Our lake-research club runs day and night crossings with student crews and wants to replace its borrowed dinghy. We need a small uncrewed, solar-powered boat that steers itself, carries one instrument package and can be repaired in a teaching workshop.

1. Three boats a year. The aim is €8,000 each, with tooling spread over the first three.
2. No larger than 2.1 m by 0.75 m, to fit our trailer rack.
3. No more than 30 kg without payload, for two people to lift.
4. Payload of 5 kg, carried dry.
5. Draught no more than 200 mm when loaded; our slip is shallow.
6. At least 0.8 m/s in calm water. It must go astern and turn within its own length.
7. Twelve hours under way at slow cruise without sun, then a full recharge afloat within three fair summer days.
8. A 12.8 V supply, to match our chargers, with no more than 280 W drawn continuously.
9. Landing-stage knocks: 250 N sideways on anything below the hull and 100 N on the tallest deck fitting. The towline may snatch at 300 N.
10. It must stay afloat when flooded with its payload aboard.
11. Anyone alongside must be able to stop the propulsion by hand. It must also stop if the control system fails. An all-round light is required.
12. It carries our satellite tracker: 60 x 96 x 28 mm, 330 g, with its own battery and two M4 ears 110 mm apart.
13. It lives outdoors on fresh water, in full sun above cold water. Students must be able to open it ashore without tools.

The maker is a general prototype shop with machining, welding, sheet metal, woodwork, composites, plastics forming and additive manufacture. It can buy castings, mouldings, electronics, marine fittings and standard hardware.

The designer's answer:

## What the lake asks

Slow cruise is budgeted at 25 W, electronics included, so twelve hours take 300 Wh. A 12.8 V, 30 Ah lithium iron phosphate battery holds 384 Wh. A 118 W panel with 3.5 full-sun hours gives about 410 Wh a day. About 215 Wh of that keeps the electronics awake, and the rest recharges the battery.

The hard loads are knocks. 250 N near the skeg's heel, 101 mm below the keel, gives 25 N m at the hull. The same force on a thruster's widest point, 72 mm below the hull, gives 18 N m.

## One hull under one panel

The panel sets the deck. A flexible panel of 1236 x 546 mm fits a lid of 1890 x 670 mm and leaves a foredeck for camera and lamp.

A catamaran inside 0.75 m would have hulls about 0.2 m wide. The 166 mm wide battery would barely enter one, and there would be two hulls to tool and seal. A monohull takes the battery amidships and needs one hull tool.

The bottom is a 10° vee that flattens toward the chines. At 152 mm above the heel the boat displaces about 23 L. The payload adds 5 L over a 0.9 m² waterplane, so loaded draught is about 158 mm.

## Turning without a rudder

One thruster with a rudder needs a servo and another moving seal, and can't turn the boat on the spot. Two fixed thrusters, 301 mm apart, steer by difference in thrust. At 25 N each, one ahead and one astern, they give up to 7.5 N m.

Each 76 mm propeller runs in a 79 mm nozzle around a 40 mm hub, which leaves 36 cm² for the flow. For 25 N the jet needs √(25 / (1000 × 0.0036)) = 2.6 m/s. A pitch of 66 mm at 3000 rpm gives 3.3 m/s before slip. Ideal power is 33 W; at 45% efficiency the shaft needs about 0.23 N m, against the motor's rated 0.3.

The motor drives directly, with no reducer, and runs flooded. That removes the shaft seal and cools the windings. Water-lubricated PPS bushes carry the shaft. The radial air gap is only 0.4 mm, so a turned stainless tube locates stator and bushes together; a printed base could not hold that gap.

## Shells for three boats a year

| Option | Tools and work | Result |
|---|---|---|
| Glass and epoxy | plug, then mould; hand lay-up of every shell | stiff, but costs labour |
| Printed sections | no tool | long joints below water |
| Vacuum-formed ASA | one plug per shell | chosen for the price aim |

ASA stands sunlight and can be solvent-welded. The hull is formed keel up over a male plug, so its accurate inside meets the framing. Sides have 3° of draft and chines a 10 mm radius. The wall is nominally 3 mm.

The price is thermal growth of 90 × 10⁻⁶ per kelvin. Framing is therefore ASA too, set on 1.5 mm beads of adhesive that absorb forming error.

## A lid that grows in the sun

A deck 40 K warmer than the hull grows 6.8 mm over its length. Round screw holes would make it buckle or pull. Six slots point to one spot near its middle instead, with up to 4.5 mm of travel at the bow.

Each wing screw tightens on a metal spacer, not on the deck, which keeps 0.3 mm of float. A hollow gasket, squeezed from 10 to 6 mm, holds the deck up against the washers.

## Taking the knocks

The 6 mm skeg has a 410 mm tang in a closed trunk, so its slot doesn't open into the boat. If only half the tang works, bending is 25,000 / (205 × 6² / 6) ≈ 20 MPa. A knock on its aft tip, 130 mm behind the tang, is worse: 250 × 130 / (56 × 6² / 6) ≈ 97 MPa. Phenolic laminate breaks near 100 and would leave the tip almost no margin. The skeg is therefore routed from glass-epoxy laminate, which breaks above 300 and so leaves a factor of three; it costs more and wears the cutters faster. Floors carry the trunk's load to the stringers.

Each thruster hangs on two M6 bolts. Tipping over the bracket's 30 mm half-width puts at least 600 N on the pair, and 1000 N at the nozzle's lowest point, 120 mm down: 25 MPa in each, against A4's yield of at least 210. Backing pads and two floors spread it.

The lamp must clear the camera hood. 100 N at its top acts 104 mm above the post's upper neck, which is 8.4 mm outside and 5 mm inside: 10,400 / 50.9 = 204 MPa, against a yield of 240 for 6061-T6. Notch and tightening can use up that margin, so a thicker neck has to be worked out.

## What each piece is made from

| Pieces | Material | Process and its demand |
|---|---|---|
| Hull, deck | ASA | formed, trimmed; draft and radii |
| Frames, floors, ribs, beams, stringers, pads, trunk | ASA sheet | routed; relieved inside corners |
| Skeg | glass-epoxy laminate (FR4) | routed flat |
| Tray, shelf, cleats, doubler | plywood | routed, sealed |
| Nozzles, motor bases, propellers, fairings, brackets, camera housing, eye seats | PA12 | printed; no moulds for three boats |
| Shafts, bells, tubes, collars | stainless 316 | turned; journals ground |
| Post, spacers | aluminium 6061-T6 | turned, anodised |
| Power plate, board carrier | aluminium 5052-H32 | laser cut flat |
| Buoyancy | closed-cell foam | sawn blocks |
| Supervisor board; camera gasket | FR4; EPDM | etched and populated; laser cut |

Motors, speed controllers, battery, charger, panel, antennas, connectors and fasteners are bought.

## Stopping, and leads through a moving lid

A two-pole relay feeds both speed controllers. Its coil is in series with the transom stop switch and a supervisor transistor, so the lever or a lost autopilot heartbeat cuts both drives while navigation stays powered. Each drive has a 15 A fuse; the battery has one of 30 A.

Each motor lead rises inside a fin to a sealed penetrator. Slots in the motor base and bearing tube let a stator be changed with its lead and plug attached. Deck leads meet at sockets in one rib. One loom with a service loop then goes to one hull plug with knurled screws.

## Building and opening it

1. Bond in the trunk, skeg and pads, then the battery bay, frames and stringers.
2. Build the thrusters on the bench and tighten them from inside the hull.
3. Fit battery, foam and the pre-wired equipment.
4. Build the deck aside, lay it across the hull, plug it in and test the stop circuit.
5. Lower it and turn the wing screws.

A propeller comes off aft, once its tail cone is removed, with the thruster still on the boat.

## Check against the brief

| Need | Verdict |
|---|---|
| Size | met: about 1.89 x 0.67 m over clips and wings, within 2.1 x 0.75 |
| Mass | estimated 23 kg; to be weighed. Foam of 150 instead of 30 kg/m³ would add nearly 4 kg |
| Payload 5 kg | not met for room: about 90 x 163 x 72 mm suits only dense instruments. 5 kg in that 1.06 L means 4.7 kg/L, over half the density of steel: how large is the club's package? A larger bay has to be worked out from that, with new places for tracker and deck socket; the model that follows still has the small one. Strength is met: 50 N midway between the stringers puts less than 4 MPa in the shelf's weakest section, where plywood bears about 30; dryness to be tested |
| Draught | met: about 158 mm of 200 |
| Speed, astern, turning | to be tested |
| Endurance, recharge | 15 h at 25 W; the 300 Wh of twelve hours come back in about 1.5 days before losses, and in under three if these take a fifth; yield and cruise power to be tested |
| 12.8 V, 280 W | met: 2 × 9.4 A × 12.8 V plus about 10 W is 251 W; short motor peaks exceed 280 W |
| Skeg and thruster knocks | bolts hold; the skeg's aft tip bears 97 MPa, against 300 at breaking; tip, nozzle inserts and thin shell areas to be tested |
| Lamp knock | not shown: the post needs that thicker neck, and the lamp's PC stud, at about 80 MPa against a yield near 60, must become metal; both and the deck to be tested |
| Towline | about 28 MPa in the M6 shank, which yields at 210 or more; bow skin to be tested |
| Flooded | met for lift with foam of 30 kg/m³: 31.5 L lifts 31.5 kg against 28 kg loaded; trim to be tested |
| Stop and light | light met: it starts 15 mm above the camera hood; stop circuit to be tested at assembly |
| Tracker | met: its own place on the shelf, with M4 screws 110 mm apart |
| Opening without tools | met: wing screws and knurled plug screws |
| Outdoor life | to be tested |
| Price | not costed: parts, work and tools have to be added up against €8,000; single plugs, printed thruster parts and flat routed framing serve it |

Weak spots remain. Forming may thin the hull locally to an estimated 1.3 mm near the flange. The gasket is squeezed least at the bow tip, beyond the last screws. The nozzles stand only 8 mm above the skeg's heel, so the boat needs a cradle ashore. The thruster seals lie below the waterline. Before release a first shell has to be gauged to set the sheet's thickness, the joints leak-tested and the cradle drawn.

design.py (build123d, millimetres) builds the pieces and their assembly, and ends with product, the parts list, where each made piece names the folder of its shop programs. Its other words: bodies: what moves as one, the first standing still; joins: how the copies of a body hold; joints: a tree, each at 0 in the pose drawn; holds_by: the pair that keeps a setting, or hand, or load; cables: drawn only; order: each copy with the way it comes from, and how far; show: about six seconds of the product at work; in_place: wound, tied or threaded where it sits; carries: the load of its use; yearly: how many are made in a year; spec: the ratings, loads, sizes and flows of such a product; drives: what moves each axis; tools: tool points with their payload; balances: it walks, flies, swims or balances. Part 1 of 4:

FILE: design.py
"""Solar autonomous surface boat. x to starboard, y forward from the deck's aft edge, z up from the skeg's heel."""
import functools
import math

from build123d import *


# Deck
DECK_Z = 272
DECK_LENGTH = 1890
DECK_WIDTH = 670
DECK_CORNER_R = 15
SHOULDER_R = 400
BOW_TIP_R = 8
WALL = 3
GLUE_LINE = 0.1  # between flat faces
CAMBER_R = 1400
CAMBER_RISE = 30
CAMBER_AFT, CAMBER_FORE = 128, 1394
STEP_SLOPE = 15  # of the camber's ends and the pad's sides
STEP_R, STEP_FOOT_R = 13, 3
CAMBER_AXIS_Z = DECK_Z + CAMBER_RISE - CAMBER_R
PAD = (310, 190, 10)
PAD_Y = 1560
PAD_Z = DECK_Z + PAD[2]

# Deck joint: six wing screws hold the lid; the rim's other holes have their clip nuts, but no screws
GASKET_WIDTH, GASKET_WALL, GASKET_PRESS = 9, 1, 0.6  # a hollow sponge profile, 10 high when free: 18 N a metre squeeze it, so the rim doesn't bow away between the screws
GASKET_INSET, GASKET_CORNER_R = 24, 18  # of its middle
CLIP_WIDTH, CLIP_LEAF, CLIP_NOSE, CLIP_BARREL = 16, 1, 7, 3
SEAL_GAP = 6
# Each wing screw is tightened on the sleeve of its spacer, so the deck isn't clamped: its gasket holds it up against the washers, and it slides
SPACER_D, SPACER_SLEEVE_D, SPACER_BORE, DECK_FLOAT = 14, 7.5, 5.3, 0.3
SPACER_HEIGHT = SEAL_GAP - CLIP_LEAF - DECK_FLOAT
SPACER_LENGTH = SEAL_GAP - CLIP_LEAF + WALL
WING_WASHER = (15, 1.2, 5.3)  # ISO 7093, M5; it covers the slot
DECK_SLOT = SPACER_SLEEVE_D + 0.5
ASA_GROWTH, DECK_WARMER, DECK_COLDER = 90e-6, 40, 15  # per kelvin, and kelvin against the hull
RIM_HOLE, SCREW_INSET = 5.5, 12
SCREW_FIRST_Y, SCREW_PITCH = 80, 228.5
MID_WING_Y, BOW_WING_Y = SCREW_FIRST_Y + 3 * SCREW_PITCH, 1649
AFT_SCREW_PITCH = 178

# Ribs under the deck, of the deck's own plastic so that they grow with it in the sun
RIB_Y = [210 + k * 250 for k in range(5)]
RIB_Z, RIB_SPAN = 262, 530
RIB_SLOT, RIB_SLOT_X, RIB_SLOT_Z = (36, 12), 112, 277  # for the deck's leads
RIB_WINDOW, RIB_WINDOW_X, RIB_MIDDLE_Z = (76, 18), 43, 279
BEAM_T, BEAM_Z = 4, 246  # the two beams keep the flat ends of the deck down on the gasket
STERN_BEAM_Y, STERN_BEAM_SPAN = 50, 570
BOW_BEAM_Y = (1400, 1824)

# Hull
FLANGE_Z = DECK_Z - WALL - SEAL_GAP
FLANGE_R = 5
OVERHANG = 33
SIDE_DRAFT = 3  # for the forming plug
STEM_RAKE = 38
STEM_R = 14
QUARTER_R = 10
CHINE_Z = DECK_Z - 132
CHINE_R = 10
VEE_Z = CHINE_Z - 37  # where the two bottom planes would meet
DEADRISE = 10
KEEL_R = 200
KEEL_Z = VEE_Z + KEEL_R * (1 / math.cos(math.radians(DEADRISE)) - 1)
KNEE_X, KNEE_R, KNEE_RISE = 190, 300, 2
ROCKER_Y, ROCKER_R = 1250, 2800  # the bottom sweeps up to the stem
DRAIN_Y, DRAIN_Z = 79, 166  # in the port side
EYE_Z, EYE_SADDLE, EYE_BLOCK = 215, 3, 15  # the towing eye on the stem, and its seats outside and inside
EYE_SADDLE_D, EYE_BEDDING = 20, 1  # the saddle lies on a bed of sealant

# Skeg
SKEG_T = 6
SKEG_HORN = (20, 122)
SKEG_TAIL = (56, 65)
SKEG_HEEL = (450, 490)
SKEG_NOSE_Y = 640
TANG_Y, TANG_LENGTH, TANG_TOP = 355, 410, 144  # it runs on past the heel
TANG_PLAY, TANG_END_PLAY = 1, 6  # a side, filled with elastic sealant: it takes up the sheets' tolerance and their unlike growth
TRUNK_POST, TRUNK_TOP = 20, 152  # the closed case round the tang
CORE_T, CHEEK_T = SKEG_T + 2 * TANG_PLAY, 4
TRUNK_LENGTH = TANG_LENGTH + 2 * TRUNK_POST
TRUNK_FILLET = 6  # of adhesive, round its foot

# Foam, plywood fittings, and the framing, which is of the hull's own plastic so that both grow alike
PLY = 9
FRAME_T, HULL_FLOOR_T, STRINGER_T = 4, 6, 8
BOND = 1.5  # the framing is cut back by this much for a bead of gap-filling adhesive, which takes up the shell's 0.5 of forming error
LAP_PLAY = 0.6  # in the half laps, for sheet as sold
LAP_WIDTH = STRINGER_T + LAP_PLAY
TRUNK_SOLE = KEEL_Z + WALL + BOND
LIMBER_R, LIMBER_X = 7, 30
CUTTER_R = 3.2  # inside corners, for a router bit of 6
FRAME_PITCH = 280
FRAME_Y = [400 + k * FRAME_PITCH for k in range(5)]
FRAME_TOP = 245
RAIL_X, RAIL_Z = 102, 165  # the stringers' tops carry the equipment
LAP_Z = 150
LANE_X = 126  # cable windows in the frames
STRINGER_WINDOWS = [(97, 88), (209, 82), (301, 82), (495, 84), (595, 68), (752, 122), (888, 122), (1011, 80), (1130, 120), (1287, 74)]  # middle, length
STRINGER_WINDOW, STRINGER_WINDOW_Z = 23, 144
SIDE_FOAM = (153, FRAME_PITCH - FRAME_T - GLUE_LINE, 112)
SIDE_FOAM_AT = (212, 200)
BOW_FOAM = (260, 150, 80)  # mean width, length, height
BOW_FOAM_Z = 202
TRAY_Y = (FRAME_Y[1] + FRAME_Y[2]) / 2
TRAY_Z = 133
CHEEK_X = (CORE_T + CHEEK_T + GLUE_LINE) / 2
TRUNK_HALF = CHEEK_X + CHEEK_T / 2
SKEG_FLOOR_Y, SKEG_FLOOR_X = 550, 120
THRUSTER_FLOOR_Y, THRUSTER_FLOOR_X = (155, 355), 220
FLOOR_WINDOW, FLOOR_WINDOW_AT = (54, 22), (56, 141)
DOUBLER, DOUBLER_Y = (160, 90), 1530  # under the foredeck pad
TRAY_WIDTH, TENON_WIDTH, TRAY_RECESS = 188, 140, 3
TRAY_PLAY, MORTISE_BAR = 1, 8  # the tray's aft tenon is set in elastic adhesive; the forward one lies dry, and slides as the hull grows
SHELF = (230, 200)
SHELF_Y = 1400
SHELF_SCREWS = [(x, y) for x in (-RAIL_X, RAIL_X) for y in (-65, 65)]
PAYLOAD_X, PAYLOAD_WIDTH = 38, 90  # between the straps' slots
PAYLOAD_STRAP_Y, PAYLOAD_STRAP_WIDTH = (-40, 40), 20
CLEAT, CLEAT_TENON, CLEAT_Y = (90, 16), 50, 86
PILOT_D, PILOT_DEPTH = 2.8, 13  # for tapping screws of 3.5

# Thrusters, in their own frame: z aft from the nozzle's lip, y toward the hull
THRUSTER_X, THRUSTER_Y = 138, 260  # on the hull's outside
THRUSTER_DROP = 72  # hull to shaft
NOZZLE_BORE_R, NOZZLE_R, NOZZLE_LENGTH = 39.5, 48.5, 45
PAD_HEIGHT = 51
MOUNT_Z, MOUNT_SQUARE = 27, 19
FOOT = (8, 4.5, 9)
FOOT_R, FOOT_PLAY = 43, 0.25
FOOT_SCREW_R = 45.6
EAR_R, EAR_D, VANE_EAR_T = 47, 7, 3  # the tail cone's screws face aft, so that it comes off on the boat
ARM_FOOT_Z, VANE_FOOT_Z = 7.5, 38.5
ARM_ANGLES = VANE_ANGLES = (45, 135, 225, 315)  # the lead's slot opens between two arms
HUB_R = 20
BASE_FRONT, BASE_BACK = -8, 6
WEB_T = 3
TUBE_D, TUBE_PLAY, TUBE_END, TUBE_PILOT_D = 10, 0.05, 22, 12
TUBE_FLANGE_D, TUBE_FLANGE_T = 34, 5
TUBE_SCREWS = [(x, y) for x in (-8, 8) for y in (-8, 8)]
SHAFT_D, SHAFT_PLAY, SHAFT_SHANK = 4, 0.06, 44
SHAFT_SEAT_PLAY, SHAFT_LEAD_IN = 0.02, 1  # a sliding fit in the end bell, for retaining compound
SHAFT_HEAD_D, SHAFT_HEAD_T = 6, 2
BUSH_OD, BUSH_LENGTH, BUSH_FLANGE_D, BUSH_FLANGE_T = 5.5, 4, 9.5, 0.75
END_FLOAT = 0.1
STATOR_Z, STATOR_D, STATOR_STACK = 8, 27.4, 12
RING_OD, RING_ID, RING_FRONT = 33, 31.4, 7.5
BELL_Z = TUBE_END + BUSH_FLANGE_T + END_FLOAT
BELL_T, BELL_SPIGOT, BELL_SPIGOT_D = 6, 2, RING_ID - 0.1
BELL_SCREW_X = 9
COOLING_Y, COOLING_D = 9, 5  # the water leaves the motor through bell and hub
COLLAR_D, COLLAR_T = 10, 6
COLLAR_Z = BASE_FRONT - BUSH_FLANGE_T - END_FLOAT - COLLAR_T
PROPELLER_R, PROPELLER_PITCH, BLADE_Z = 38, 66, 21
BLADE_ROWS = [(15, 19, 3.6, 0), (23, 27, 3, 0.5), (31, 33, 2.4, 2), (39, 30, 1.8, 5)]  # radius, chord, thickness, skew
HUB_END_T = 3
NOSE_TIP, NOSE_SCREW_X, NOSE_SEAT_Z = -46, 13.5, -20
TAIL_FRONT, TAIL_TIP = 33, 68
LEAD_HOLE, LEAD_SLOT = 7.5, 8
LEAD_D, LEAD_R, LEAD_Z = 7, 12, -27  # the motor lead, 3 x 1.5 mm2, leaves the base at this radius, and rises at this z
FIN, FIN_TAIL_Z, FIN_SLOT_Y = (14, 36), -16, 38  # fairs the lead from the nose cone to the bracket; below that height its slot is open aft
GRIP_Y, GRIP_RIBS, GRIP_PITCH, GRIP_RIB, GRIP_SQUEEZE = 49, 3, 7, 2, 0.4  # ribs that bite into the lead's jacket
GRIP_SCREW_X, GRIP_SCREW_Z = 4, 8.5
PENETRATOR_D, PENETRATOR_FLATS, PENETRATOR_LENGTH = 16, 24, 17  # M16 x 1.5: the lead's plug passes its hole and its nut
MOTOR_PLUG_D = 13
BRACKET = (60, 160, 11)
BRACKET_POCKET = (32, 66, 7)
BRACKET_BOLTS = (54, -78)  # forward of the nozzle's lip
BRACKET_Y = sum(BRACKET_BOLTS) / 2
BRACKET_SEAT, BRACKET_NUT_SEAT = 6, 6  # thickness under the four screws and under the two nuts
BOLT_HOLE, BOLT_FLATS, POCKET_PLAY = 6.5, 10, 0.3  # M6
GLAND_D, GLAND_DEPTH = 9.8, 1.15  # for O-rings of 1.5 cord
BACKING = (56, THRUSTER_FLOOR_Y[1] - THRUSTER_FLOOR_Y[0] + 16, 6)
BACKING_Y = sum(THRUSTER_FLOOR_Y) / 2
BACKING_TOP = WALL + GLUE_LINE + BACKING[2]

# Solar panel
PANEL_LENGTH, PANEL_WIDTH, PANEL_T = 1236, 546, 1.7
PANEL_AFT = 141
TAPE_T, TAPE_WIDTH, TAPE_PITCH, TAPE_INSET = 0.6, 38, 125, 8  # strips of foam tape under the panel
PANEL_R = CAMBER_R + TAPE_T
CELL, CELL_CORNER, CELL_T, CELL_PITCH = 124.5, 8, 0.3, 127
CELL_FIRST_Y = 234.5
RIBBON, RIBBON_Y = (215, 6), (167, 1335)  # bus ribbons in the panel's borders
JUNCTION_Y, JUNCTION_D, JUNCTION_DEPTH, JUNCTION_HOLE = 1350, 22, 16, 30  # sealant fills the hole, and gives as the deck grows

# Deck fittings
ANTENNA_X, ANTENNA_AFT_Y, ANTENNA_FORE_Y = 188, 82, 1419
PUCK_D, PUCK_HEIGHT = 46, 15
DOME_D, DOME_HEIGHT = 54, 21
DOME_ELBOW = (-15, 31)
STUD_D, STUD_LENGTH, STUD_HOLE = 12, 14, 12.2  # M12 x 1
TOGGLE_PITCH, TOGGLE_RISE, TOGGLE_TILT = 56, 12.5, 15
TOGGLE_CASE = (29, 14, 20)
TOGGLE_TAG_PITCH, TOGGLE_TAG_Z = 7, -27  # four tabs of 6.3 for push-on receptacles, two to a pole
STOP_X, STOP_Z, STOP_ANGLE = -228, DECK_Z - 48, 27
STOP_BEZEL_D, STOP_BEZEL_T, STOP_LEVER = 42, 12, 60
STOP_BARREL_D, STOP_BARREL = 22, 36  # M22 x 1.5
STOP_PIN_D, STOP_PIN_R = 4, 16  # keeps the switch from turning; it stands inside the bezel's seal
CAMERA_Y = 1522
HOOD = (54, 50, 45)
HOOD_WALL, HOOD_R = 3, 4
HOOD_SCREWS = [(x, y) for x in (-21, 21) for y in (-19, 19)]
LEG_D, LEG_HEIGHT, FLOOR_T = 11, 9, 4
POTTING_D = 8
HOOD_SEAL_T, HOOD_SEAL_GAP = 1, 0.8
HOOD_Z = LEG_HEIGHT + FLOOR_T + HOOD_SEAL_GAP
LENS_Z, WINDOW_D, WINDOW_T = 36, 20, 2
CAMERA, CAMERA_SOCKET = (28, 20, 28), (9, 5, 4)
CAMERA_BACK, CAMERA_SCREW_X, UPRIGHT_T = -12, 9, 3
POST_AT = (-35, 1517)
POST_FLANGE_D, POST_FLANGE_T, POST_D, POST_HEIGHT = 18, 3, 12, 25
POST_THREAD, POST_STUD, POST_SPIGOT, POST_BORE = 10, 23, 14, 5  # M10 x 1 above, and the deck fittings' M12 x 1 below
POST_UNDERCUT, POST_RELIEF = 1.6, 2  # the lower relief is the gland of an O-ring
POST_LEAD_IN, POST_LEAD_IN_ANGLE = 1, 20  # for that ring in the deck's hole, to ISO 3601-2; the gland lies below it
POST_GLAND_END = POST_LEAD_IN + POST_RELIEF
SLEEVE_D, SLEEVE_LENGTH, SLEEVE_BORE, SLEEVE_TAPPED = 14, 50, 9, 17
LAMP_D, LAMP_HEIGHT, LAMP_STUD = 18, 49, 12
OUTLET_AT = (-52, 1547)
OUTLET_D, OUTLET_HEIGHT, OUTLET_EXIT = 27, 14, 4
DECK_LEAD_D, OUTLET_BEND = 3.5, 11  # of the leads to camera and lamp
VENT_AT = (-33, 1722)
VENT = (30, 44, 0.6)

# Battery
BATTERY = (166, 175, 125)
BATTERY_Z = TRAY_Z + PLY - TRAY_RECESS
POLE_X, POLE_Y, POLE_HEIGHT = 55, -60, 4
POLE_Z = BATTERY_Z + BATTERY[2] + POLE_HEIGHT
LUG_T, LUG_REACH, POLE_WASHER_T = 2, 24, 1.6
BATTERY_SOCKETS = {"switch": (-40, 54), "data": (13, 84), "charge": (55, 54)}  # x and z on its forward face
STRAP_Y, STRAP_WIDTH, STRAP_T = (-25, 55), 25, 1.5

# Power plate and its units: size, place on the plate, fixing ears, terminals
PLATE, PLATE_T = (230, 240), 2
PLATE_Y = 540
PLATE_SCREWS = [(x, y) for x in (-RAIL_X, RAIL_X) for y in (-100, 100)]
PLATE_WINDOWS = [(-52, 45, 54, 84), (-56, -37, 76, 22), (56, -42, 76, 16), (6, 78, 24, 36), (62, 45, 48, 104)]  # middle, size
EAR_T, TERMINAL_HEIGHT = 3, 4
ESC = {"size": (30, 56, 14), "at": [(-62, -85), (62, -85)], "ears": [(-21, 0), (21, 0)], "terminals": {"plus": (-8, 21), "minus": (8, 21), "signal": (0, -6)}}
RELAY = {"size": (28, 28, 26), "at": [(0, -80)], "ears": [(0, -21)], "terminals": {"port in": (-6, 9), "starboard in": (6, 9), "port": (-9, 1), "starboard": (9, 1), "coil plus": (-5, -9), "coil minus": (5, -9)}}
CHARGER = {"size": (64, 120, 31), "at": [(62, 45)], "ears": [(0, -66), (0, 66)], "terminals": {"panel plus": (20, -50), "enable": (20, -38), "panel minus": (20, -25), "data": (20, -8), "plus": (-20, -8), "minus": (-20, -22)}}
CONVERTER = {"size": (32, 46, 18), "at": [(6, 78)], "ears": [(0, -29), (0, 29)], "terminals": {"plus": (8, -15), "minus": (-8, -8), "out": (0, 14)}}
FUSE_BLOCK = {"size": (70, 100, 24), "at": [(-52, 45)], "ears": [(0, -56), (0, 56)],
              "terminals": {"plus": (20, 40), "minus": (-20, 40), "converter minus": (20, 25), "electronics": (27, 10), "charger plus": (27, -8), "charger minus": (27, -22),
                            "port minus": (-24, -42), "port drive": (-4, -42), "starboard drive": (12, -42), "starboard minus": (27, -42)}}
SUPPRESSOR = {"size": (22, 24, 12), "at": [(6, 6)], "ears": [(0, -18)], "terminals": {"plus": (5, 6), "minus": (-5, -2)}}
POWER_UNITS = [ESC, RELAY, CHARGER, CONVERTER, FUSE_BLOCK, SUPPRESSOR]
CLINCH_HOLE, STANDOFF_HOLE, STANDOFF_HEIGHT = 5.4, 4.2, 8

# Electronics case and what stands in it
CASE = (180, 180, 75)
CASE_Y, CASE_WALL, LID_HEIGHT = 1130, 3, 15
CASE_LUGS = [(x, y) for x in (-RAIL_X, RAIL_X) for y in (-70, 70)]
LID_SCREWS = [(x, y) for x in (-82, 82) for y in (-82, 82)]
CARRIER, CARRIER_T = (152, 162), 1.5
CARRIER_Z = 10
CARRIER_SCREWS = [(2, -70), (-66, 12), (66, 12), (22, 70)]
CARRIER_WINDOWS = [(-40, -30, 38, 66), (-27, 47, 62, 44), (42, -30, 28, 66)]
BOARDS_Z = CARRIER_Z + STANDOFF_HEIGHT
SOCKET_Z = 55
SOCKET_TAIL = 15
M8 = {"mate": 8, "thread": 10, "pitch": 0.75, "flange": 13, "face": 3, "nut": (12, 2.5), "reach": 6.5, "body": 12.5, "length": 43}  # circular connectors to IEC 61076-2, front mount
M12 = {"mate": 12, "thread": 16, "pitch": 1.5, "flange": 20, "face": 4, "nut": (19, 3), "reach": 8.5, "body": 19, "length": 55}
SOCKETS = {"drives": (-35, -1, M12), "data": (15, -1, M8), "power": (52, -1, M12), "deck": (-55, 1, M12), "probe": (10, 1, M8)}  # x, aft or forward wall, size; no two have the same coding
SMA_D, SMA_HOLE, SMA_NOSE, SMA_PLUG_LENGTH = 6.35, 6.5, 10, 20  # SMA, 1/4-36
SMA_X = {"mobile": 38, "radio": 62}
AUTOPILOT = {"size": (45, 70, 15), "at": [(-40, -30)], "ears": [(x, y) for x in (-27, 27) for y in (-25, 25)],
             "terminals": {"port": (-12, -24), "starboard": (0, -24), "battery": (14, -20), "power": (16, -6), "receiver": (-16, 4), "mode": (-16, 16), "power out": (-2, 10), "supervisor": (16, 14), "radio": (12, 28), "computer": (-8, 28)}}
COMPUTER = {"size": (70, 52, 14), "at": [(-27, 47)], "ears": [(x, y) for x in (-40, 40) for y in (-14, 14)], "terminals": {"autopilot": (-25, -16), "power": (-4, -16), "antenna": (26, -8), "camera": (-20, -4)}}
RADIO = {"size": (26, 40, 10), "at": [(51, 44)], "ears": [(-18, 0), (18, 0)], "terminals": {"autopilot": (-5, -12), "antenna": (3, 8)}}
BOARD, BOARD_CORNER_R = (50, 70, 1.6), 2
SUPERVISOR = {"at": [(42, -30)], "ears": [(x, y) for x in (-21, 21) for y in (-31, 31)], "terminals": {"power": (8, -22), "relay": (-8, -22), "autopilot": (-19, 8), "lamp": (-8, 24), "probe": (8, 24)}}
CASE_UNITS = [AUTOPILOT, COMPUTER, RADIO, SUPERVISOR]
TRACKER = {"size": (60, 96, 28), "at": [(-55, 0)], "ears": [(0, -55), (0, 55)], "terminals": {"antenna": (-16, 19)}}
PROBE = (24, 12, 14)
PROBE_AT = (24, 116)

# The one plug that parts the deck from the hull, and the sockets in the fifth rib where its loom meets the deck's leads
DECK_SOCKET, DECK_SOCKET_EAR_Y = (28, 84, 26), 48
DECK_PLUG, DECK_PLUG_SCREW_Y, JACK_SCREW = (28, 84, 34), 36, 40
DECK_PLUG_NOSE = (15, 54, 6)  # D-sub shell 5
LOOM_D, LOOM_Z = 11, 22
LOOM_CLAMP, LOOM_CLAMP_AT, LOOM_DROP = (26, 26, 2), (-45, 1286), 10
RIB_SOCKETS = {"lamp": (-58, M8), "camera": (-35, M8), "receiver": (-12, M8), "switches": (11, M8), "panel": (37, M12)}  # x, size; no two have the same coding
RIB_SMA_X = {"tracker antenna": -80, "mobile antenna": 62, "radio antenna": 82}

BREAK = 0.3  # chamfer on turned edges

UP = (Align.CENTER, Align.CENTER, Align.MIN)
DOWN = (Align.CENTER, Align.CENTER, Align.MAX)
FLIP = Rot(180, 0, 0)


def sin(angle):
    return math.sin(math.radians(angle))


def cos(angle):
    return math.cos(math.radians(angle))


def tan(angle):
    return math.tan(math.radians(angle))


def rounded_outline(corners, plane=Plane.XY):
    """A polygon through (x, y) or (x, y, radius)."""
    with BuildSketch(plane) as outline:
        Polygon(*[c[:2] for c in corners], align=None)
        for x, y, radius in (c for c in corners if len(c) == 3):
            fillet(outline.vertices().sort_by_distance((x, y, 0))[0], radius)
    return outline.sketch


def symmetric(corners):
    """The starboard corners, from the centreline round to it again, followed by their mirror images."""
    return [*corners, *[(-c[0], *c[1:]) for c in reversed(corners) if c[0]]]


def half_section(*corners):
    """(radius, z) corners of a piece that is round about z."""
    return rounded_outline(corners, Plane.XZ)


def ears_of(*units):
    return [(x + dx, y + dy) for unit in units for x, y in unit["at"] for dx, dy in unit["ears"]]


# ---- Lines of hull and deck

def plan(half, aft, tip, corner, shoulder, stem, z=0):
    """Square stern, parallel sides, and a bow of 90 degrees on round shoulders."""
    return rounded_outline(symmetric([(half, aft, corner), (half, tip - half, shoulder), (0, tip, stem)]), Plane.XY.offset(z))


def half_beam(y, half, aft, tip, corner, shoulder, stem):
    """Half the width of that plan at y."""
    past = y - (tip - half - shoulder * tan(22.5))
    if past > shoulder * sin(45):
        return tip - y
    return half - shoulder + math.sqrt(shoulder**2 - max(past, 0) ** 2)


def deck_line(inset=0):
    return (DECK_WIDTH / 2 - inset, inset, DECK_LENGTH - inset / cos(45), max(DECK_CORNER_R - inset, BOW_TIP_R), SHOULDER_R - inset, BOW_TIP_R)


def waterline(z, inset=0):
    """The hull's plan at height z, so far inside its skin."""
    down = FLANGE_Z - z
    side = OVERHANG + down * tan(SIDE_DRAFT) + inset
    bow = (OVERHANG + inset * math.hypot(1, tan(STEM_RAKE) * cos(45))) / cos(45) + down * tan(STEM_RAKE)
    return (DECK_WIDTH / 2 - side, side, DECK_LENGTH - bow, QUARTER_R - inset, SHOULDER_R - OVERHANG - inset, STEM_R - inset)


def bottom_z(x, inset=0):
    """Height of the bottom's flats at x."""
    vee = VEE_Z + inset / cos(DEADRISE) + x * tan(DEADRISE)
    flat = VEE_Z + KNEE_X * tan(DEADRISE) + inset / cos(KNEE_RISE) + (x - KNEE_X) * tan(KNEE_RISE)
    return min(vee, flat)


def bottom_line(inset, lift=0):
    """Keel and knee of the bottom's section, with their radii."""
    knee = KNEE_X - inset * sin((DEADRISE + KNEE_RISE) / 2)
    return [(0, bottom_z(0, inset) + lift, KEEL_R - inset), (knee, bottom_z(knee, inset) + lift, KNEE_R + inset)]


def rocker_lift(y):
    return ROCKER_R - math.sqrt(ROCKER_R**2 - max(y - ROCKER_Y, 0) ** 2)


def side_seats(rows):
    """Holes of the rim, port and starboard at each y, on the flange's top with x pointing outboard."""
    half, _, tip, _, shoulder, _ = line = deck_line(SCREW_INSET)
    start = tip - half - shoulder * tan(22.5)
    turns = [math.degrees(math.asin(max(y - start, 0) / shoulder)) for y in rows]
    return [Location((side * half_beam(y, *line), y, FLANGE_Z), (0, 0, 90 + side * (turn - 90))) for y, turn in zip(rows, turns) for side in (-1, 1)]


WING_SEATS = side_seats([SCREW_FIRST_Y, MID_WING_Y, BOW_WING_Y])
RIM_SEATS = WING_SEATS + side_seats([SCREW_FIRST_Y + k * SCREW_PITCH for k in (1, 2, 4, 5, 6)]) + [Location((k * AFT_SCREW_PITCH, SCREW_INSET, FLANGE_Z), (0, 0, -90)) for k in (-1, 0, 1)]
RIM_HOLES = [(seat.position.X, seat.position.Y) for seat in RIM_SEATS]
SCREW_HOLE = 4.5
PUCKS = [(ANTENNA_X, ANTENNA_AFT_Y), (ANTENNA_X, ANTENNA_FORE_Y), (-ANTENNA_X, ANTENNA_FORE_Y)]
DOME_AT = (-ANTENNA_X, ANTENNA_AFT_Y)

# Seats on the shells' outsides, with z pointing out; BILGES: z pointing into the hull
BILGES = [Location((side * THRUSTER_X, THRUSTER_Y, bottom_z(THRUSTER_X)), (0, -side * DEADRISE, 0)) for side in (-1, 1)]
THRUSTERS = [bilge * Pos(0, 0, -THRUSTER_DROP) * Rot(90, 0, 0) for bilge in BILGES]
STOP_SEAT = Location((STOP_X, waterline(STOP_Z)[1], STOP_Z), (90 + SIDE_DRAFT, 0, 0))
DRAIN_SEAT = Location((-waterline(DRAIN_Z)[0], DRAIN_Y, DRAIN_Z), (0, -90 - SIDE_DRAFT, 0))
EYE_SEAT = Location((0, waterline(EYE_Z)[2] - STEM_R * (1 / cos(45) - 1), EYE_Z), (-90 - STEM_RAKE, 0, 0))
TOGGLE_SEATS = [Location((k * TOGGLE_PITCH, CAMBER_AFT + TOGGLE_RISE * tan(STEP_SLOPE), DECK_Z + TOGGLE_RISE), (90 - STEP_SLOPE, 0, 0)) for k in (-1, 0, 1)]

# Holes as (seat, diameter)
THRUSTER_HOLES = [*((y, BOLT_HOLE) for y in BRACKET_BOLTS), (-LEAD_Z, PENETRATOR_D + 0.5)]
HULL_HOLES = [
    (STOP_SEAT, STOP_BARREL_D + 0.5), (STOP_SEAT * Pos(0, -STOP_PIN_R), STOP_PIN_D + 0.2), (DRAIN_SEAT, BOLT_HOLE), (EYE_SEAT, BOLT_HOLE),
    *((bilge * Pos(0, y) * FLIP, d) for bilge in BILGES for y, d in THRUSTER_HOLES),
]
JUNCTION_SEAT = Pos(0, JUNCTION_Y, DECK_Z + CAMBER_RISE)
DECK_HOLES = [
    *((seat, STUD_HOLE) for seat in TOGGLE_SEATS),
    *((Pos(x, y, DECK_Z), STUD_HOLE) for x, y in [*PUCKS, DOME_AT]),
    (Pos(*DOME_AT, DECK_Z) * Pos(DOME_ELBOW), 6.5),
    *((Pos(x, CAMERA_Y + y, PAD_Z), SCREW_HOLE) for x, y in HOOD_SCREWS),
    (Pos(*OUTLET_AT, PAD_Z), STUD_HOLE),
    (Pos(*VENT_AT, DECK_Z), 6.5),
]
KEEL_SLOT = (TANG_LENGTH + 2 * TANG_END_PLAY, CORE_T)


def hull_sides(inset):
    """Sides, transom and stem as a solid, so far inside their skin."""
    with BuildPart() as sides:
        loft([plan(*waterline(z, inset), z) for z in (VEE_Z - 5, DECK_Z + 10)], ruled=True)
    return sides.part


@functools.cache
def hull_body(inset):
    """The hull as a solid, so far inside its skin."""
    wide = DECK_WIDTH / 2
    section = rounded_outline(symmetric([*bottom_line(inset), (wide, bottom_z(wide, inset)), (wide, DECK_Z + 60)]), Plane.XZ.offset(-ROCKER_Y))
    with BuildPart() as bottom:
        extrude(section, amount=ROCKER_Y, dir=(0, -1, 0))
        revolve(section, Axis((0, ROCKER_Y, CHINE_Z + ROCKER_R), (1, 0, 0)), 16)
    with BuildPart() as body:
        add(hull_sides(inset))
        add(bottom.part, mode=Mode.INTERSECT)
        under = [face for face in body.faces() if face.normal_at().Z < -0.9]
        chine = [edge for face in under for edge in face.edges() if sum(edge in other.edges() for other in under) == 1]
        fillet(chine, CHINE_R - inset)
    return body.part


@functools.cache
def deck_body(inset):
    """The deck with its camber and foredeck pad, as a solid on a slab, so far inside its skin."""
    shrink, lean = inset / cos(STEP_SLOPE), 40 * tan(STEP_SLOPE)
    aft, fore = CAMBER_AFT + shrink, CAMBER_FORE - shrink
    with BuildPart() as camber:
        with BuildSketch(Plane.YZ):
            Polygon((aft - lean, DECK_Z - 40), (fore + lean, DECK_Z - 40), (fore - lean, DECK_Z + 40), (aft + lean, DECK_Z + 40), align=None)
        extrude(amount=DECK_WIDTH / 2 - 5, both=True)
        with Locations((0, 0, CAMBER_AXIS_Z)):
            Cylinder(CAMBER_R - inset, 2 * DECK_LENGTH, rotation=(90, 0, 0), mode=Mode.INTERSECT)
        fillet(camber.edges().filter_by(GeomType.ELLIPSE), STEP_R - inset)
        split(bisect_by=Plane.XY.offset(DECK_Z - inset - 2))
    with BuildPart() as body:
        with BuildSketch(Plane.XY.offset(DECK_Z - 5)):
            with Locations((0, PAD_Y)):
                RectangleRounded(PAD[0] - 2 * shrink, PAD[1] - 2 * shrink, 2.5 * STEP_R - inset)
        extrude(amount=PAD[2] + 5 - inset, taper=STEP_SLOPE)
        fillet(body.faces().sort_by(Axis.Z)[-1].edges(), STEP_R - inset)
        add(camber.part)
        with Locations((0, DECK_LENGTH / 2, DECK_Z - inset)):
            Box(DECK_WIDTH + 40, DECK_LENGTH + 40, 30, align=DOWN)
        fillet([edge for foot in body.faces().filter_by(Plane.XY).sort_by(Axis.Z)[1].inner_wires() for edge in foot.edges()], STEP_FOOT_R + inset)
    return body.part


def joint_holes():
    """The holes of the deck joint, seen from above."""
    with BuildSketch() as holes:
        with Locations(*RIM_HOLES):
            Circle(RIM_HOLE / 2)
    return holes.sketch


def deck_slots():
    """The wing screws' slots point to the middle of the deck: they locate it there, and leave it free to grow every way."""
    with BuildSketch() as slots:
        for spot in RIM_HOLES[:len(WING_SEATS)]:
            reach = Vector(spot) - Vector(0, MID_WING_Y)
            with Locations(Location(Vector(spot) + reach * (ASA_GROWTH * (DECK_COLDER - DECK_WARMER) / 2), (0, 0, math.degrees(math.atan2(reach.Y, reach.X))))):
                SlotCenterToCenter(reach.length * ASA_GROWTH * (DECK_WARMER + DECK_COLDER), DECK_SLOT)
    return slots.sketch


def post_hole():
    """Half the section of the deck's hole for the lamp post, with its lead-in and rounded edges; z = 0 is the pad's top."""
    bore = STUD_HOLE / 2
    mouth = bore + POST_LEAD_IN * tan(POST_LEAD_IN_ANGLE)
    return half_section((0, -2 * WALL), (bore, -2 * WALL), (bore, -POST_LEAD_IN, BREAK), (mouth, 0, BREAK), (POST_FLANGE_D / 2, 0), (POST_FLANGE_D / 2, WALL), (0, WALL))


# ---- Shells

def make_hull_shell():
    with BuildPart() as hull:
        add(hull_body(0))
        split(bisect_by=Plane.XY.offset(FLANGE_Z - 1), keep=Keep.BOTTOM)
        extrude(plan(*deck_line(), FLANGE_Z), amount=WALL, dir=(0, 0, -1))
        fillet(hull.faces().filter_by(Plane.XY).sort_by(Axis.Z)[-2].inner_wires()[0].edges(), FLANGE_R)
        add(hull_body(WALL), mode=Mode.SUBTRACT)
        fillet(hull.faces().filter_by(Plane.XY).sort_by(Axis.Z)[-1].inner_wires()[0].edges(), FLANGE_R + WALL)
        extrude(Pos(0, 0, FLANGE_Z - 2 * WALL) * joint_holes(), amount=3 * WALL, mode=Mode.SUBTRACT)
        add(keel_slot(), mode=Mode.SUBTRACT)  # for the skeg's tang
        for seat, diameter in HULL_HOLES:
            with Locations(seat):
                Cylinder(diameter / 2, 3 * WALL, mode=Mode.SUBTRACT)
    return hull.part


def make_deck():
    with BuildPart() as deck:
        add(deck_body(0))
        extrude(plan(*deck_line(), DECK_Z - 2 * WALL), amount=2 * CAMBER_RISE, dir=(0, 0, 1), mode=Mode.INTERSECT)
        add(deck_body(WALL), mode=Mode.SUBTRACT)
        for holes in (joint_holes(), deck_slots()):
            extrude(Pos(0, 0, DECK_Z - 2 * WALL) * holes, amount=3 * WALL, mode=Mode.SUBTRACT)
        for seat, diameter in [*DECK_HOLES, (JUNCTION_SEAT, JUNCTION_HOLE)]:
            with Locations(seat):
                Cylinder(diameter / 2, 3 * WALL, mode=Mode.SUBTRACT)
        revolve(Pos(*POST_AT, PAD_Z) * post_hole(), Axis((*POST_AT, PAD_Z), (0, 0, 1)), mode=Mode.SUBTRACT)
    return deck.part


def make_deck_gasket():
    """A hollow D, joined to a ring; drawn as the deck flattens it."""
    half, aft, tip, _, shoulder, _ = deck_line(GASKET_INSET)
    with BuildPart() as gasket:
        with BuildSketch(Plane.XZ.offset(-RIB_Y[0])):
            for inset, mode in ((0, Mode.ADD), (GASKET_WALL, Mode.SUBTRACT)):
                side, top, crown = GASKET_WIDTH / 2 - inset, SEAL_GAP + GASKET_PRESS - inset, SEAL_GAP / 2 - inset
                add(rounded_outline([(half - side, inset), (half + side, inset), (half + side, top, crown), (half - side, top, crown)]), mode=mode)
        sweep(path=plan(half, aft, tip, GASKET_CORNER_R, shoulder, GASKET_CORNER_R).wire())
    return gasket.part


def make_clip_nut():
    """Springs over the flange's edge; z = 0 is the flange's top, and x points outboard."""
    back, under = SCREW_INSET + 0.5, -WALL - CLIP_LEAF
    with BuildPart() as clip:
        for leaf, mode in ((CLIP_LEAF, Mode.ADD), (0, Mode.SUBTRACT)):
            section = [(-CLIP_NOSE, leaf), (back + leaf, leaf, leaf + 0.5), (back + leaf, -WALL - leaf, leaf + 0.5), (-CLIP_NOSE, -WALL - leaf)]
            extrude(rounded_outline(section, Plane.XZ), amount=CLIP_WIDTH / 2, both=True, mode=mode)
        fillet(clip.edges().filter_by(Axis.Z).group_by(Axis.X)[0], 5)
        with Locations((0, 0, under)):
            Cylinder(7 / 2, CLIP_BARREL, align=DOWN)
        Hole(5 / 2)  # M5
        Cylinder(6 / 2, CLIP_LEAF, align=UP, mode=Mode.SUBTRACT)
    return clip.part


def make_shoulder_spacer():
    """Stands on a clip nut, and reaches through the deck's slot to the washer"""
    bore, sleeve, rim = SPACER_BORE / 2, SPACER_SLEEVE_D / 2, SPACER_D / 2
    with BuildPart() as spacer:
        revolve(half_section((bore, 0), (rim, 0), (rim, SPACER_HEIGHT), (sleeve, SPACER_HEIGHT), (sleeve, SPACER_LENGTH - BREAK), (sleeve - BREAK, SPACER_LENGTH), (bore, SPACER_LENGTH)), Axis.Z)
    return spacer.part


def make_skeg():
    """Lies flat: x is the boat's y, and y its z. The horn rises behind the transom."""
    root, transom = KEEL_Z - GLUE_LINE, waterline(KEEL_Z)[1] - 1
    aft, fore = TANG_Y - TANG_LENGTH / 2, TANG_Y + TANG_LENGTH / 2
    corners = [(*SKEG_HORN, 1), (*SKEG_TAIL, 3), (SKEG_HEEL[0], 0, 100), (SKEG_HEEL[1], 0, 40), (SKEG_NOSE_Y, root, 2), (fore, root, CUTTER_R), (fore, TANG_TOP, 6),
               (aft, TANG_TOP, 6), (aft, root, CUTTER_R), (transom, root, CUTTER_R), (transom, SKEG_HORN[1], 1)]
    with BuildPart() as skeg:
        extrude(rounded_outline(corners), amount=SKEG_T, dir=(0, 0, 1))
    return skeg.part


def make_eye_saddle():
    """Gives the towing eye a flat seat on the stem"""
    with BuildPart() as saddle:
        Cylinder(EYE_SADDLE_D / 2, 2 * EYE_SADDLE)
        add(EYE_SEAT.inverse() * hull_sides(-EYE_BEDDING), mode=Mode.SUBTRACT)
        Hole(BOLT_HOLE / 2)
    return saddle.part


def make_eye_bedding():
    """Seals the eye's hole, and takes up the stem's forming error"""
    with BuildPart() as bedding:
        with Locations((0, 0, EYE_SADDLE)):
            Cylinder(EYE_SADDLE_D / 2, 3 * EYE_SADDLE, align=DOWN)
        add(EYE_SEAT.inverse() * hull_sides(-EYE_BEDDING), mode=Mode.INTERSECT)
        add(EYE_SEAT.inverse() * hull_sides(0), mode=Mode.SUBTRACT)
        Hole(BOLT_HOLE / 2)
    return bedding.part


def make_eye_block():
    """Spreads the eye's pull over both sides of the bow"""
    with BuildPart() as block:
        with BuildSketch(Plane.XY.offset(-EYE_BLOCK)):
            RectangleRounded(32, 36, 4)
        extrude(amount=EYE_BLOCK)
        add(EYE_SEAT.inverse() * hull_sides(WALL + GLUE_LINE / 2), mode=Mode.INTERSECT)
        Hole(BOLT_HOLE / 2)
    return block.part


# ---- Framing, each piece lying flat

def trunk_side():
    aft, fore = (TANG_Y + way * TRUNK_LENGTH / 2 for way in (-1, 1))
    return rounded_outline([(aft, TRUNK_SOLE), (fore, TRUNK_SOLE), (fore, TRUNK_TOP, 10), (aft, TRUNK_TOP, 10)])


def tang_pocket():
    aft, fore = (TANG_Y + way * KEEL_SLOT[0] / 2 for way in (-1, 1))
    return rounded_outline([(aft, TRUNK_SOLE), (fore, TRUNK_SOLE), (fore, TANG_TOP + TANG_PLAY, 10), (aft, TANG_TOP + TANG_PLAY, 10)])


def keel_slot():
    """From under the keel up to the trunk."""
    with BuildPart() as slot:
        with BuildSketch(Plane.XY.offset(TRUNK_SOLE)):
            with Locations((0, TANG_Y)):
                SlotOverall(*KEEL_SLOT, rotation=90)
        extrude(amount=-2 * WALL)
    return slot.part


def make_skeg_cheek():
    with BuildPart() as cheek:
        extrude(trunk_side(), amount=CHEEK_T, dir=(0, 0, 1))
    return cheek.part


def make_trunk_core():
    """End posts and cap, solvent-welded between the cheeks: the keel slot opens only into this closed case."""
    with BuildPart() as core:
        with BuildSketch():
            add(trunk_side())
            add(tang_pocket(), mode=Mode.SUBTRACT)
        extrude(amount=CORE_T, dir=(0, 0, 1))
    return core.part


def trunk_foot():
    """The outside of the fillet round the trunk."""
    spread = TRUNK_FILLET + BOND + 1
    with BuildPart() as foot:
        with BuildSketch(Plane.XY.offset(TRUNK_SOLE - BOND - 1)):
            with Locations((0, TANG_Y)):
                Rectangle(2 * (TRUNK_HALF + spread), TRUNK_LENGTH + 2 * spread)
        extrude(amount=spread - 0.5, taper=45)
    return foot.part


def trunk_room():
    with BuildPart() as room:
        with Locations((0, TANG_Y, TRUNK_SOLE)):
            Box(2 * TRUNK_HALF, TRUNK_LENGTH, TRUNK_TOP - TRUNK_SOLE, align=UP)
    return room.part


def make_trunk_bond():
    """The bed and fillet of adhesive that make the trunk one with the shell; drawn in its place."""
    with BuildPart() as bond:
        add(trunk_foot())
        add(hull_body(WALL), mode=Mode.INTERSECT)
        add([trunk_room(), keel_slot()], mode=Mode.SUBTRACT)
    return bond.part


def make_skeg_bedding():
    """Fills keel slot and trunk round the tang, so that no water stands in them; drawn in its place."""
    with BuildPart() as bedding:
        add(keel_slot())
        add(hull_body(0), mode=Mode.INTERSECT)
        extrude(Plane.YZ * tang_pocket(), amount=CORE_T / 2, both=True)
        add(along(0, SKEG_T) * make_skeg(), mode=Mode.SUBTRACT)
    return bedding.part


def hull_section(y):
    """All the room that a frame or floor whose forward face lies at y may fill: a bond line short of shell, trunk and backing pads."""
    inset, lift = WALL + BOND, rocker_lift(y)
    chine, sheer = (half_beam(y, *waterline(z, inset)) for z in (CHINE_Z + lift, FRAME_TOP))
    notch, flare = TRUNK_HALF + BOND, TRUNK_SOLE + TRUNK_FILLET + BOND / 2
    with BuildSketch() as room:
        add(rounded_outline(symmetric([*bottom_line(inset, lift), (chine, bottom_z(chine, inset) + lift, CHINE_R), (sheer, FRAME_TOP, 5)])))
        if abs(y - TANG_Y) < TRUNK_LENGTH / 2:
            add(rounded_outline(symmetric([(notch + flare - VEE_Z, VEE_Z), (notch, flare), (notch, TRUNK_TOP + BOND, CUTTER_R)])), mode=Mode.SUBTRACT)
        if abs(y - BACKING_Y) < BACKING[1] / 2:
            inner, outer = THRUSTER_X - BACKING[0] / 2 * cos(DEADRISE) - BACKING_TOP * sin(DEADRISE) - BOND, THRUSTER_X + BACKING[0] / 2 + BOND
            for side in (-1, 1):  # the notches' sides are plumb, so that the floor drops in from above
                top = [(side * x, bottom_z(x, BACKING_TOP + BOND), CUTTER_R) for x in (outer, inner)]
                add(rounded_outline([(side * inner, VEE_Z), (side * outer, VEE_Z), *top]), mode=Mode.SUBTRACT)
    return room.sketch


def limber_holes():
    """One on each side of the trunk."""
    with BuildSketch() as holes:
        with Locations(*[(side * LIMBER_X, bottom_z(LIMBER_X, WALL)) for side in (-1, 1)]):
            Circle(LIMBER_R)
    return holes.sketch


def lap_slots():
    """The slots, open upward, in which the stringers lie."""
    with BuildSketch() as slots:
        with Locations((-RAIL_X, LAP_Z), (RAIL_X, LAP_Z)):
            Rectangle(LAP_WIDTH, FRAME_TOP, align=(Align.CENTER, Align.MIN))
            SlotOverall(LAP_WIDTH + 2 * CUTTER_R, 2 * CUTTER_R, align=(Align.CENTER, Align.MIN))  # corner reliefs
    return slots.sketch


def floor_blank(y, *top):
    """A floor that bridges the trunk at y. top: its upper edge, from its end in to the centreline."""
    with BuildSketch() as blank:
        add(hull_section(y + HULL_FLOOR_T / 2))
        add(rounded_outline(symmetric([(top[0][0], 0), *top])), mode=Mode.INTERSECT)
        add([lap_slots(), limber_holes()], mode=Mode.SUBTRACT)
        with Locations(*[(side * FLOOR_WINDOW_AT[0], FLOOR_WINDOW_AT[1]) for side in (-1, 1)]):
            SlotOverall(*FLOOR_WINDOW, mode=Mode.SUBTRACT)  # lightening
    return blank.sketch


def make_skeg_floor():
    """Bridges the trunk ahead of the heel, and takes a knock on the skeg to the stringers."""
    with BuildPart() as floor:
        extrude(floor_blank(SKEG_FLOOR_Y, (SKEG_FLOOR_X, RAIL_Z - 1, 3)), amount=HULL_FLOOR_T, dir=(0, 0, 1))
    return floor.part


def make_thruster_floor():
    """Crosses the trunk, the stringers and the ends of both backing pads, so that the framing takes a knock on a thruster."""
    with BuildPart() as floor:
        extrude(floor_blank(THRUSTER_FLOOR_Y[0], (THRUSTER_FLOOR_X, LAP_Z, 3), (THRUSTER_X, RAIL_Z, 20)), amount=HULL_FLOOR_T, dir=(0, 0, 1))
    return floor.part


def make_deck_doubler():
    """Spreads a knock on the lamp post, and the camera's screws."""
    with BuildPart() as doubler:
        with BuildSketch():
            RectangleRounded(*DOUBLER, 15)
        extrude(amount=PLY)
        with Locations((0, -DOUBLER_Y)):
            with Locations(*[(x, CAMERA_Y + y) for x, y in HOOD_SCREWS]):
                Hole(5 / 2)
            with Locations(POST_AT):
                Hole(STUD_HOLE / 2)
            with Locations(OUTLET_AT):
                Hole(15)  # room for a socket on the outlet's nut
    return doubler.part


def frame_blank(y, middle):
    """A frame that follows the hull at y, with slots for the stringers. middle: its top edge from the slot in to the centreline."""
    wide = DECK_WIDTH / 2
    top = [(wide, 0), (wide, FRAME_TOP), (RAIL_X + LAP_WIDTH / 2, FRAME_TOP, 5), (RAIL_X + LAP_WIDTH / 2, LAP_Z), (HORN_X, LAP_Z), *middle]
    with BuildSketch() as blank:
        add(hull_section(y + FRAME_T / 2))
        add(rounded_outline(symmetric(top)), mode=Mode.INTERSECT)
        add(lap_slots(), mode=Mode.SUBTRACT)
    return blank.sketch


HORN_X = RAIL_X - LAP_WIDTH / 2


def frame_windows():
    with BuildSketch() as windows:
        with Locations((-LANE_X, 208), (LANE_X, 208)):
            SlotOverall(54, 16, rotation=90)  # for cables
        with Locations((-SIDE_FOAM_AT[0], 197), (SIDE_FOAM_AT[0], 197)):
            RectangleRounded(136, 78, 16)  # lightening
    return windows.sketch


def make_stern_frame():
    with BuildPart() as frame:
        extrude(frame_blank(FRAME_Y[0], [(HORN_X, RAIL_Z, 2)]), amount=FRAME_T, dir=(0, 0, 1))
        for cut in (limber_holes(), frame_windows()):
            extrude(cut, amount=FRAME_T, dir=(0, 0, 1), mode=Mode.SUBTRACT)
    return frame.part


def make_frame():
    width, height = TENON_WIDTH + TRAY_PLAY, PLY + TRAY_PLAY
    bar = TRAY_Z + height + MORTISE_BAR
    with BuildPart() as frame:
        extrude(frame_blank(FRAME_Y[1], [(HORN_X, RAIL_Z, 2), (HORN_X - 10, RAIL_Z, 5), (width / 2, bar, 10)]), amount=FRAME_T, dir=(0, 0, 1))
        with BuildSketch():
            with Locations((0, TRAY_Z + height / 2)):
                Rectangle(width, height)  # mortise for the tray's tenon
                with GridLocations(width - CUTTER_R, height - CUTTER_R, 2, 2):
                    Circle(CUTTER_R)  # corner reliefs
            with Locations((0, KEEL_Z + WALL)):
                Circle(LIMBER_R)
            add(frame_windows())
        extrude(amount=FRAME_T, mode=Mode.SUBTRACT)
    return frame.part


def make_bow_frame():
    with BuildPart() as frame:
        extrude(frame_blank(FRAME_Y[-1], [(HORN_X, FRAME_TOP - 6, 5)]), amount=FRAME_T, dir=(0, 0, 1))
        with BuildSketch():
            with Locations((0, KEEL_Z + WALL + rocker_lift(FRAME_Y[-1]))):
                Circle(LIMBER_R)
            with Locations((0, 189)):
                RectangleRounded(156, 70, 16)  # lightening
            with Locations((-170, 199), (170, 199)):
                RectangleRounded(96, 60, 16)
        extrude(amount=FRAME_T, mode=Mode.SUBTRACT)
    return frame.part


STRINGER_END = FRAME_Y[-1] + FRAME_T / 2

CROSS_MEMBERS = [*((y, FRAME_T, DECK_WIDTH / 2) for y in FRAME_Y), *((y, HULL_FLOOR_T, THRUSTER_FLOOR_X) for y in THRUSTER_FLOOR_Y), (SKEG_FLOOR_Y, HULL_FLOOR_T, SKEG_FLOOR_X)]  # y, thickness, reach to each side
SOCKET_SCREWS = [(-RAIL_X, way * DECK_SOCKET_EAR_Y) for way in (-1, 1)]  # through the shelf into the port stringer
RAIL_SCREWS_Y = sorted({at + y for at, screws in ((PLATE_Y, PLATE_SCREWS), (CASE_Y, CASE_LUGS), (SHELF_Y, SHELF_SCREWS + SOCKET_SCREWS)) for x, y in screws})


def stringer_side():
    """x is the boat's y. It runs from the transom into the bow frame's slot."""
    low, end = bottom_z(RAIL_X + STRINGER_T / 2, WALL + BOND), STRINGER_END
    aft = [(waterline(z, WALL + BOND)[1], z) for z in (RAIL_Z, low + CHINE_R / 2)]
    with BuildSketch() as side:
        with BuildLine():
            Polyline((end, low + rocker_lift(end)), (end, RAIL_Z), *aft, (aft[1][0] + CHINE_R / 2, low), (ROCKER_Y, low))
            TangentArc((ROCKER_Y, low), (end, low + rocker_lift(end)), tangent=(1, 0))
        make_face()
    return side.sketch


def make_stringer():
    with BuildPart() as stringer:
        with BuildSketch():
            add(stringer_side())
            for y, thickness, _ in CROSS_MEMBERS:
                with Locations((y, LAP_Z)):
                    Rectangle(thickness + LAP_PLAY, 40, align=(Align.CENTER, Align.MAX), mode=Mode.SUBTRACT)
                    SlotOverall(thickness + LAP_PLAY + 2 * CUTTER_R, 2 * CUTTER_R, align=(Align.CENTER, Align.MAX), mode=Mode.SUBTRACT)
            for y, length in STRINGER_WINDOWS:
                with Locations((y, STRINGER_WINDOW_Z)):
                    SlotOverall(length, STRINGER_WINDOW, mode=Mode.SUBTRACT)
        extrude(amount=STRINGER_T, dir=(0, 0, 1))
        with Locations(*[Location((y, RAIL_Z, STRINGER_T / 2), (90, 0, 0)) for y in RAIL_SCREWS_Y]):
            Cylinder(PILOT_D / 2, PILOT_DEPTH, align=UP, mode=Mode.SUBTRACT)
    return stringer.part


def make_framing_bond():
    """The beads of adhesive under frames, floors and stringers, drawn in their places; the fillets that they squeeze out are left off"""
    with BuildPart() as bond:
        with BuildSketch(Plane.YZ.offset(-RAIL_X), Plane.YZ.offset(RAIL_X)):
            Rectangle(STRINGER_END, RAIL_Z, align=(Align.MIN, Align.MIN))
            add(stringer_side(), mode=Mode.SUBTRACT)
        extrude(amount=STRINGER_T / 2, both=True)
        for y, thickness, reach in CROSS_MEMBERS:
            with Locations((0, y)):
                Box(2 * reach, thickness, FRAME_TOP - 10, align=UP)
            extrude(Plane.XZ.offset(-y) * hull_section(y + thickness / 2), amount=thickness / 2, both=True, mode=Mode.SUBTRACT)
        add(hull_body(WALL), mode=Mode.INTERSECT)
        add([trunk_foot(), trunk_room()], mode=Mode.SUBTRACT)
        with Locations(*[bilge * Pos(0, BACKING_Y - THRUSTER_Y) for bilge in BILGES]):
            Box(*BACKING[:2], BACKING_TOP, align=UP, mode=Mode.SUBTRACT)
    return bond.part


def rib_blank():
    with BuildSketch() as blank:
        with Locations((0, CAMBER_AXIS_Z)):
            Circle(CAMBER_R - WALL - GLUE_LINE)
        with Locations((0, RIB_Z)):
            Rectangle(RIB_SPAN, 2 * CAMBER_RISE, align=(Align.CENTER, Align.MIN), mode=Mode.INTERSECT)
        with Locations((-RIB_SLOT_X, RIB_SLOT_Z), (RIB_SLOT_X, RIB_SLOT_Z)):
            RectangleRounded(*RIB_SLOT, 4, mode=Mode.SUBTRACT)
    return blank.sketch


def make_camber_rib():
    with BuildPart() as rib:
        extrude(rib_blank(), amount=WALL)
        with BuildSketch():
            with Locations((-RIB_WINDOW_X, RIB_MIDDLE_Z), (RIB_WINDOW_X, RIB_MIDDLE_Z)):
                SlotOverall(*RIB_WINDOW)  # lightening
        extrude(amount=WALL, mode=Mode.SUBTRACT)
    return rib.part


def make_socket_rib():
    """The fifth rib carries a socket for the lead of each deck fitting."""
    holes = [*((x, size["thread"] + 0.2) for x, size in RIB_SOCKETS.values()), *((x, SMA_HOLE) for x in RIB_SMA_X.values())]
    with BuildPart() as rib:
        extrude(rib_blank(), amount=WALL)
        for x, diameter in holes:
            with Locations((x, RIB_MIDDLE_Z)):
                Hole(diameter / 2)
    return rib.part


BEAM_TOP = DECK_Z - WALL - GLUE_LINE / 2
DOUBLER_DEPTH = WALL + GLUE_LINE + PLY


def make_stern_beam():
    """Its raked ends lead the deck into the hull."""
    end = STERN_BEAM_SPAN / 2
    with BuildPart() as beam:
        extrude(rounded_outline(symmetric([(end - 20, BEAM_Z, 10), (end, FLANGE_Z, 3), (end, BEAM_TOP)])), amount=BEAM_T, dir=(0, 0, 1))
    return beam.part


def make_bow_beam():
    """x is the boat's y. Under the foredeck pad it rises to the doubler."""
    (aft, fore), rise = BOW_BEAM_Y, PAD_Z - DOUBLER_DEPTH - GLUE_LINE / 2
    start, end = DOUBLER_Y - DOUBLER[1] / 2, DOUBLER_Y + DOUBLER[1] / 2
    with BuildPart() as beam:
        extrude(rounded_outline([(aft, BEAM_TOP), (aft, BEAM_Z, 10), (fore - 30, BEAM_Z, 10), (fore, FLANGE_Z, 3), (fore, BEAM_TOP),
                                 (end + 10, BEAM_TOP), (end, rise), (start, rise), (start - 10, BEAM_TOP)]), amount=BEAM_T, dir=(0, 0, 1))
    return beam.part


def make_backing_pad():
    """Solvent-welded to the bottom, so that the bolts and the penetrator seal on plastic and no wood is wetted."""
    with BuildPart() as pad:
        with BuildSketch():
            with Locations((0, BACKING_Y - THRUSTER_Y)):
                RectangleRounded(*BACKING[:2], 3)
        extrude(amount=BACKING[2])
        with Locations(*[(0, y, BACKING[2]) for y in BRACKET_BOLTS]):
            CounterBoreHole(BOLT_HOLE / 2, GLAND_D / 2, GLAND_DEPTH)
        with Locations((0, THRUSTER_HOLES[-1][0])):
            Hole(THRUSTER_HOLES[-1][1] / 2)
    return pad.part


def battery_seat():
    """The floor of the tray's pocket."""
    with BuildSketch(Plane.XY.offset(PLY - TRAY_RECESS)) as seat:
        RectangleRounded(BATTERY[0] + 1, BATTERY[1] + 1, 5)
    return seat.sketch


def make_battery_tray():
    shoulder, notch = (FRAME_PITCH - FRAME_T - TRAY_PLAY) / 2, STRAP_WIDTH / 2 + CUTTER_R
    side, tenon, inner = TRAY_WIDTH / 2, TENON_WIDTH / 2, BATTERY[0] / 2
    notches = [corner for y in STRAP_Y for corner in ((side, y - notch), (inner, y - notch), (inner, y + notch), (side, y + notch))]
    edge = [(tenon, -shoulder - 20, 5), (tenon, -shoulder), (side, -shoulder), *notches, (side, shoulder), (tenon, shoulder), (tenon, shoulder + 20, 5)]
    with BuildPart() as tray:
        with BuildSketch():
            add(rounded_outline(symmetric(edge)))
            with GridLocations(2 * (tenon + CUTTER_R), 2 * shoulder, 2, 2):
                SlotOverall(4 * CUTTER_R, 2 * CUTTER_R, rotation=90, mode=Mode.SUBTRACT)  # corner reliefs
            with Locations(*[(0, y) for y in STRAP_Y]):
                with GridLocations(2 * inner + CUTTER_R, STRAP_WIDTH, 2, 2):
                    SlotOverall(3 * CUTTER_R, 2 * CUTTER_R, mode=Mode.SUBTRACT)  # and in the straps' notches
            RectangleRounded(124, 136, 20, mode=Mode.SUBTRACT)  # lightening
            with GridLocations(0, 222, 1, 2):
                SlotOverall(124, 26, mode=Mode.SUBTRACT)
        extrude(amount=PLY, dir=(0, 0, 1))
        extrude(battery_seat(), amount=TRAY_RECESS, mode=Mode.SUBTRACT)
    return tray.part


def make_payload_shelf():
    slot = 2 * CUTTER_R + 0.6
    with BuildPart() as shelf:
        with BuildSketch():
            RectangleRounded(*SHELF, 10)
            with Locations(*[(PAYLOAD_X + side * (PAYLOAD_WIDTH + slot) / 2, y) for side in (-1, 1) for y in PAYLOAD_STRAP_Y]):
                SlotOverall(PAYLOAD_STRAP_WIDTH + slot, slot, rotation=90, mode=Mode.SUBTRACT)
            with Locations((PAYLOAD_X, -CLEAT_Y), (PAYLOAD_X, CLEAT_Y)):
                SlotOverall(CLEAT_TENON + PLY, PLY + GLUE_LINE, mode=Mode.SUBTRACT)  # mortises
            with Locations((PAYLOAD_X, 0)):
                RectangleRounded(PAYLOAD_WIDTH - 30, 2 * CLEAT_Y - 40, 10, mode=Mode.SUBTRACT)  # lightening
            with Locations(TRACKER["at"][0]):
                RectangleRounded(44, 84, 10, mode=Mode.SUBTRACT)  # lightening
                with GridLocations(0, 156, 1, 2):
                    SlotOverall(64, 20, mode=Mode.SUBTRACT)
        extrude(amount=PLY)
        with Locations(*SHELF_SCREWS, *SOCKET_SCREWS):
            Hole(4 / 2)
        with Locations(*ears_of(TRACKER)):
            Hole(SCREW_HOLE / 2)
    return shelf.part


def make_payload_cleat():
    """An end stop for the payload; its shoulders lie on y = 0."""
    tenon, end = CLEAT_TENON / 2, CLEAT[0] / 2
    with BuildPart() as cleat:
        with BuildSketch():
            add(rounded_outline(symmetric([(tenon, -PLY, 1), (tenon, 0), (end, 0), (end, CLEAT[1], 8)])))
            with GridLocations(CLEAT_TENON + 2 * CUTTER_R, 0, 2, 1):
                Circle(CUTTER_R, mode=Mode.SUBTRACT)  # corner reliefs
        extrude(amount=PLY, dir=(0, 0, 1))
    return cleat.part


def make_side_foam():
    with BuildPart() as foam:
        Box(*SIDE_FOAM)
    return foam.part


def make_bow_foam():
    width, length, height = BOW_FOAM
    with BuildPart() as foam:
        with BuildSketch():
            Trapezoid(width + length, length, 45)
        extrude(amount=height / 2, both=True)
    return foam.part


# ---- Thruster

MOUNT_SCREWS = [(x, MOUNT_Z + z) for x in (-MOUNT_SQUARE / 2, MOUNT_SQUARE / 2) for z in (-MOUNT_SQUARE / 2, MOUNT_SQUARE / 2)]


def radial(angle, radius, z):
    """A seat at that radius, with z pointing out and y along the shaft."""
    return Rot(0, 0, angle) * Plane((radius, 0, z), x_dir=(0, 1, 0), z_dir=(1, 0, 0)).location


FOOT_PILOT_D, FOOT_HOLE = 2.3, 3.2  # for tapping screws of 2.9


def strut(root_z, root_chord, foot_z):
    """A streamlined arm along x, from the hub to a foot that sits in a pocket of the nozzle."""
    with BuildPart() as arm:
        for radius, z, chord in ((HUB_R - 1.5, root_z, root_chord), (FOOT_R - FOOT[1], foot_z, FOOT[2] - 0.4)):
            with BuildSketch(Plane(radial(0, radius, z))):
                Ellipse(2.7, chord / 2)
        loft()
        with Locations(radial(0, FOOT_R, foot_z)):
            Box(FOOT[0], FOOT[2], FOOT[1], align=DOWN)
    return arm.part
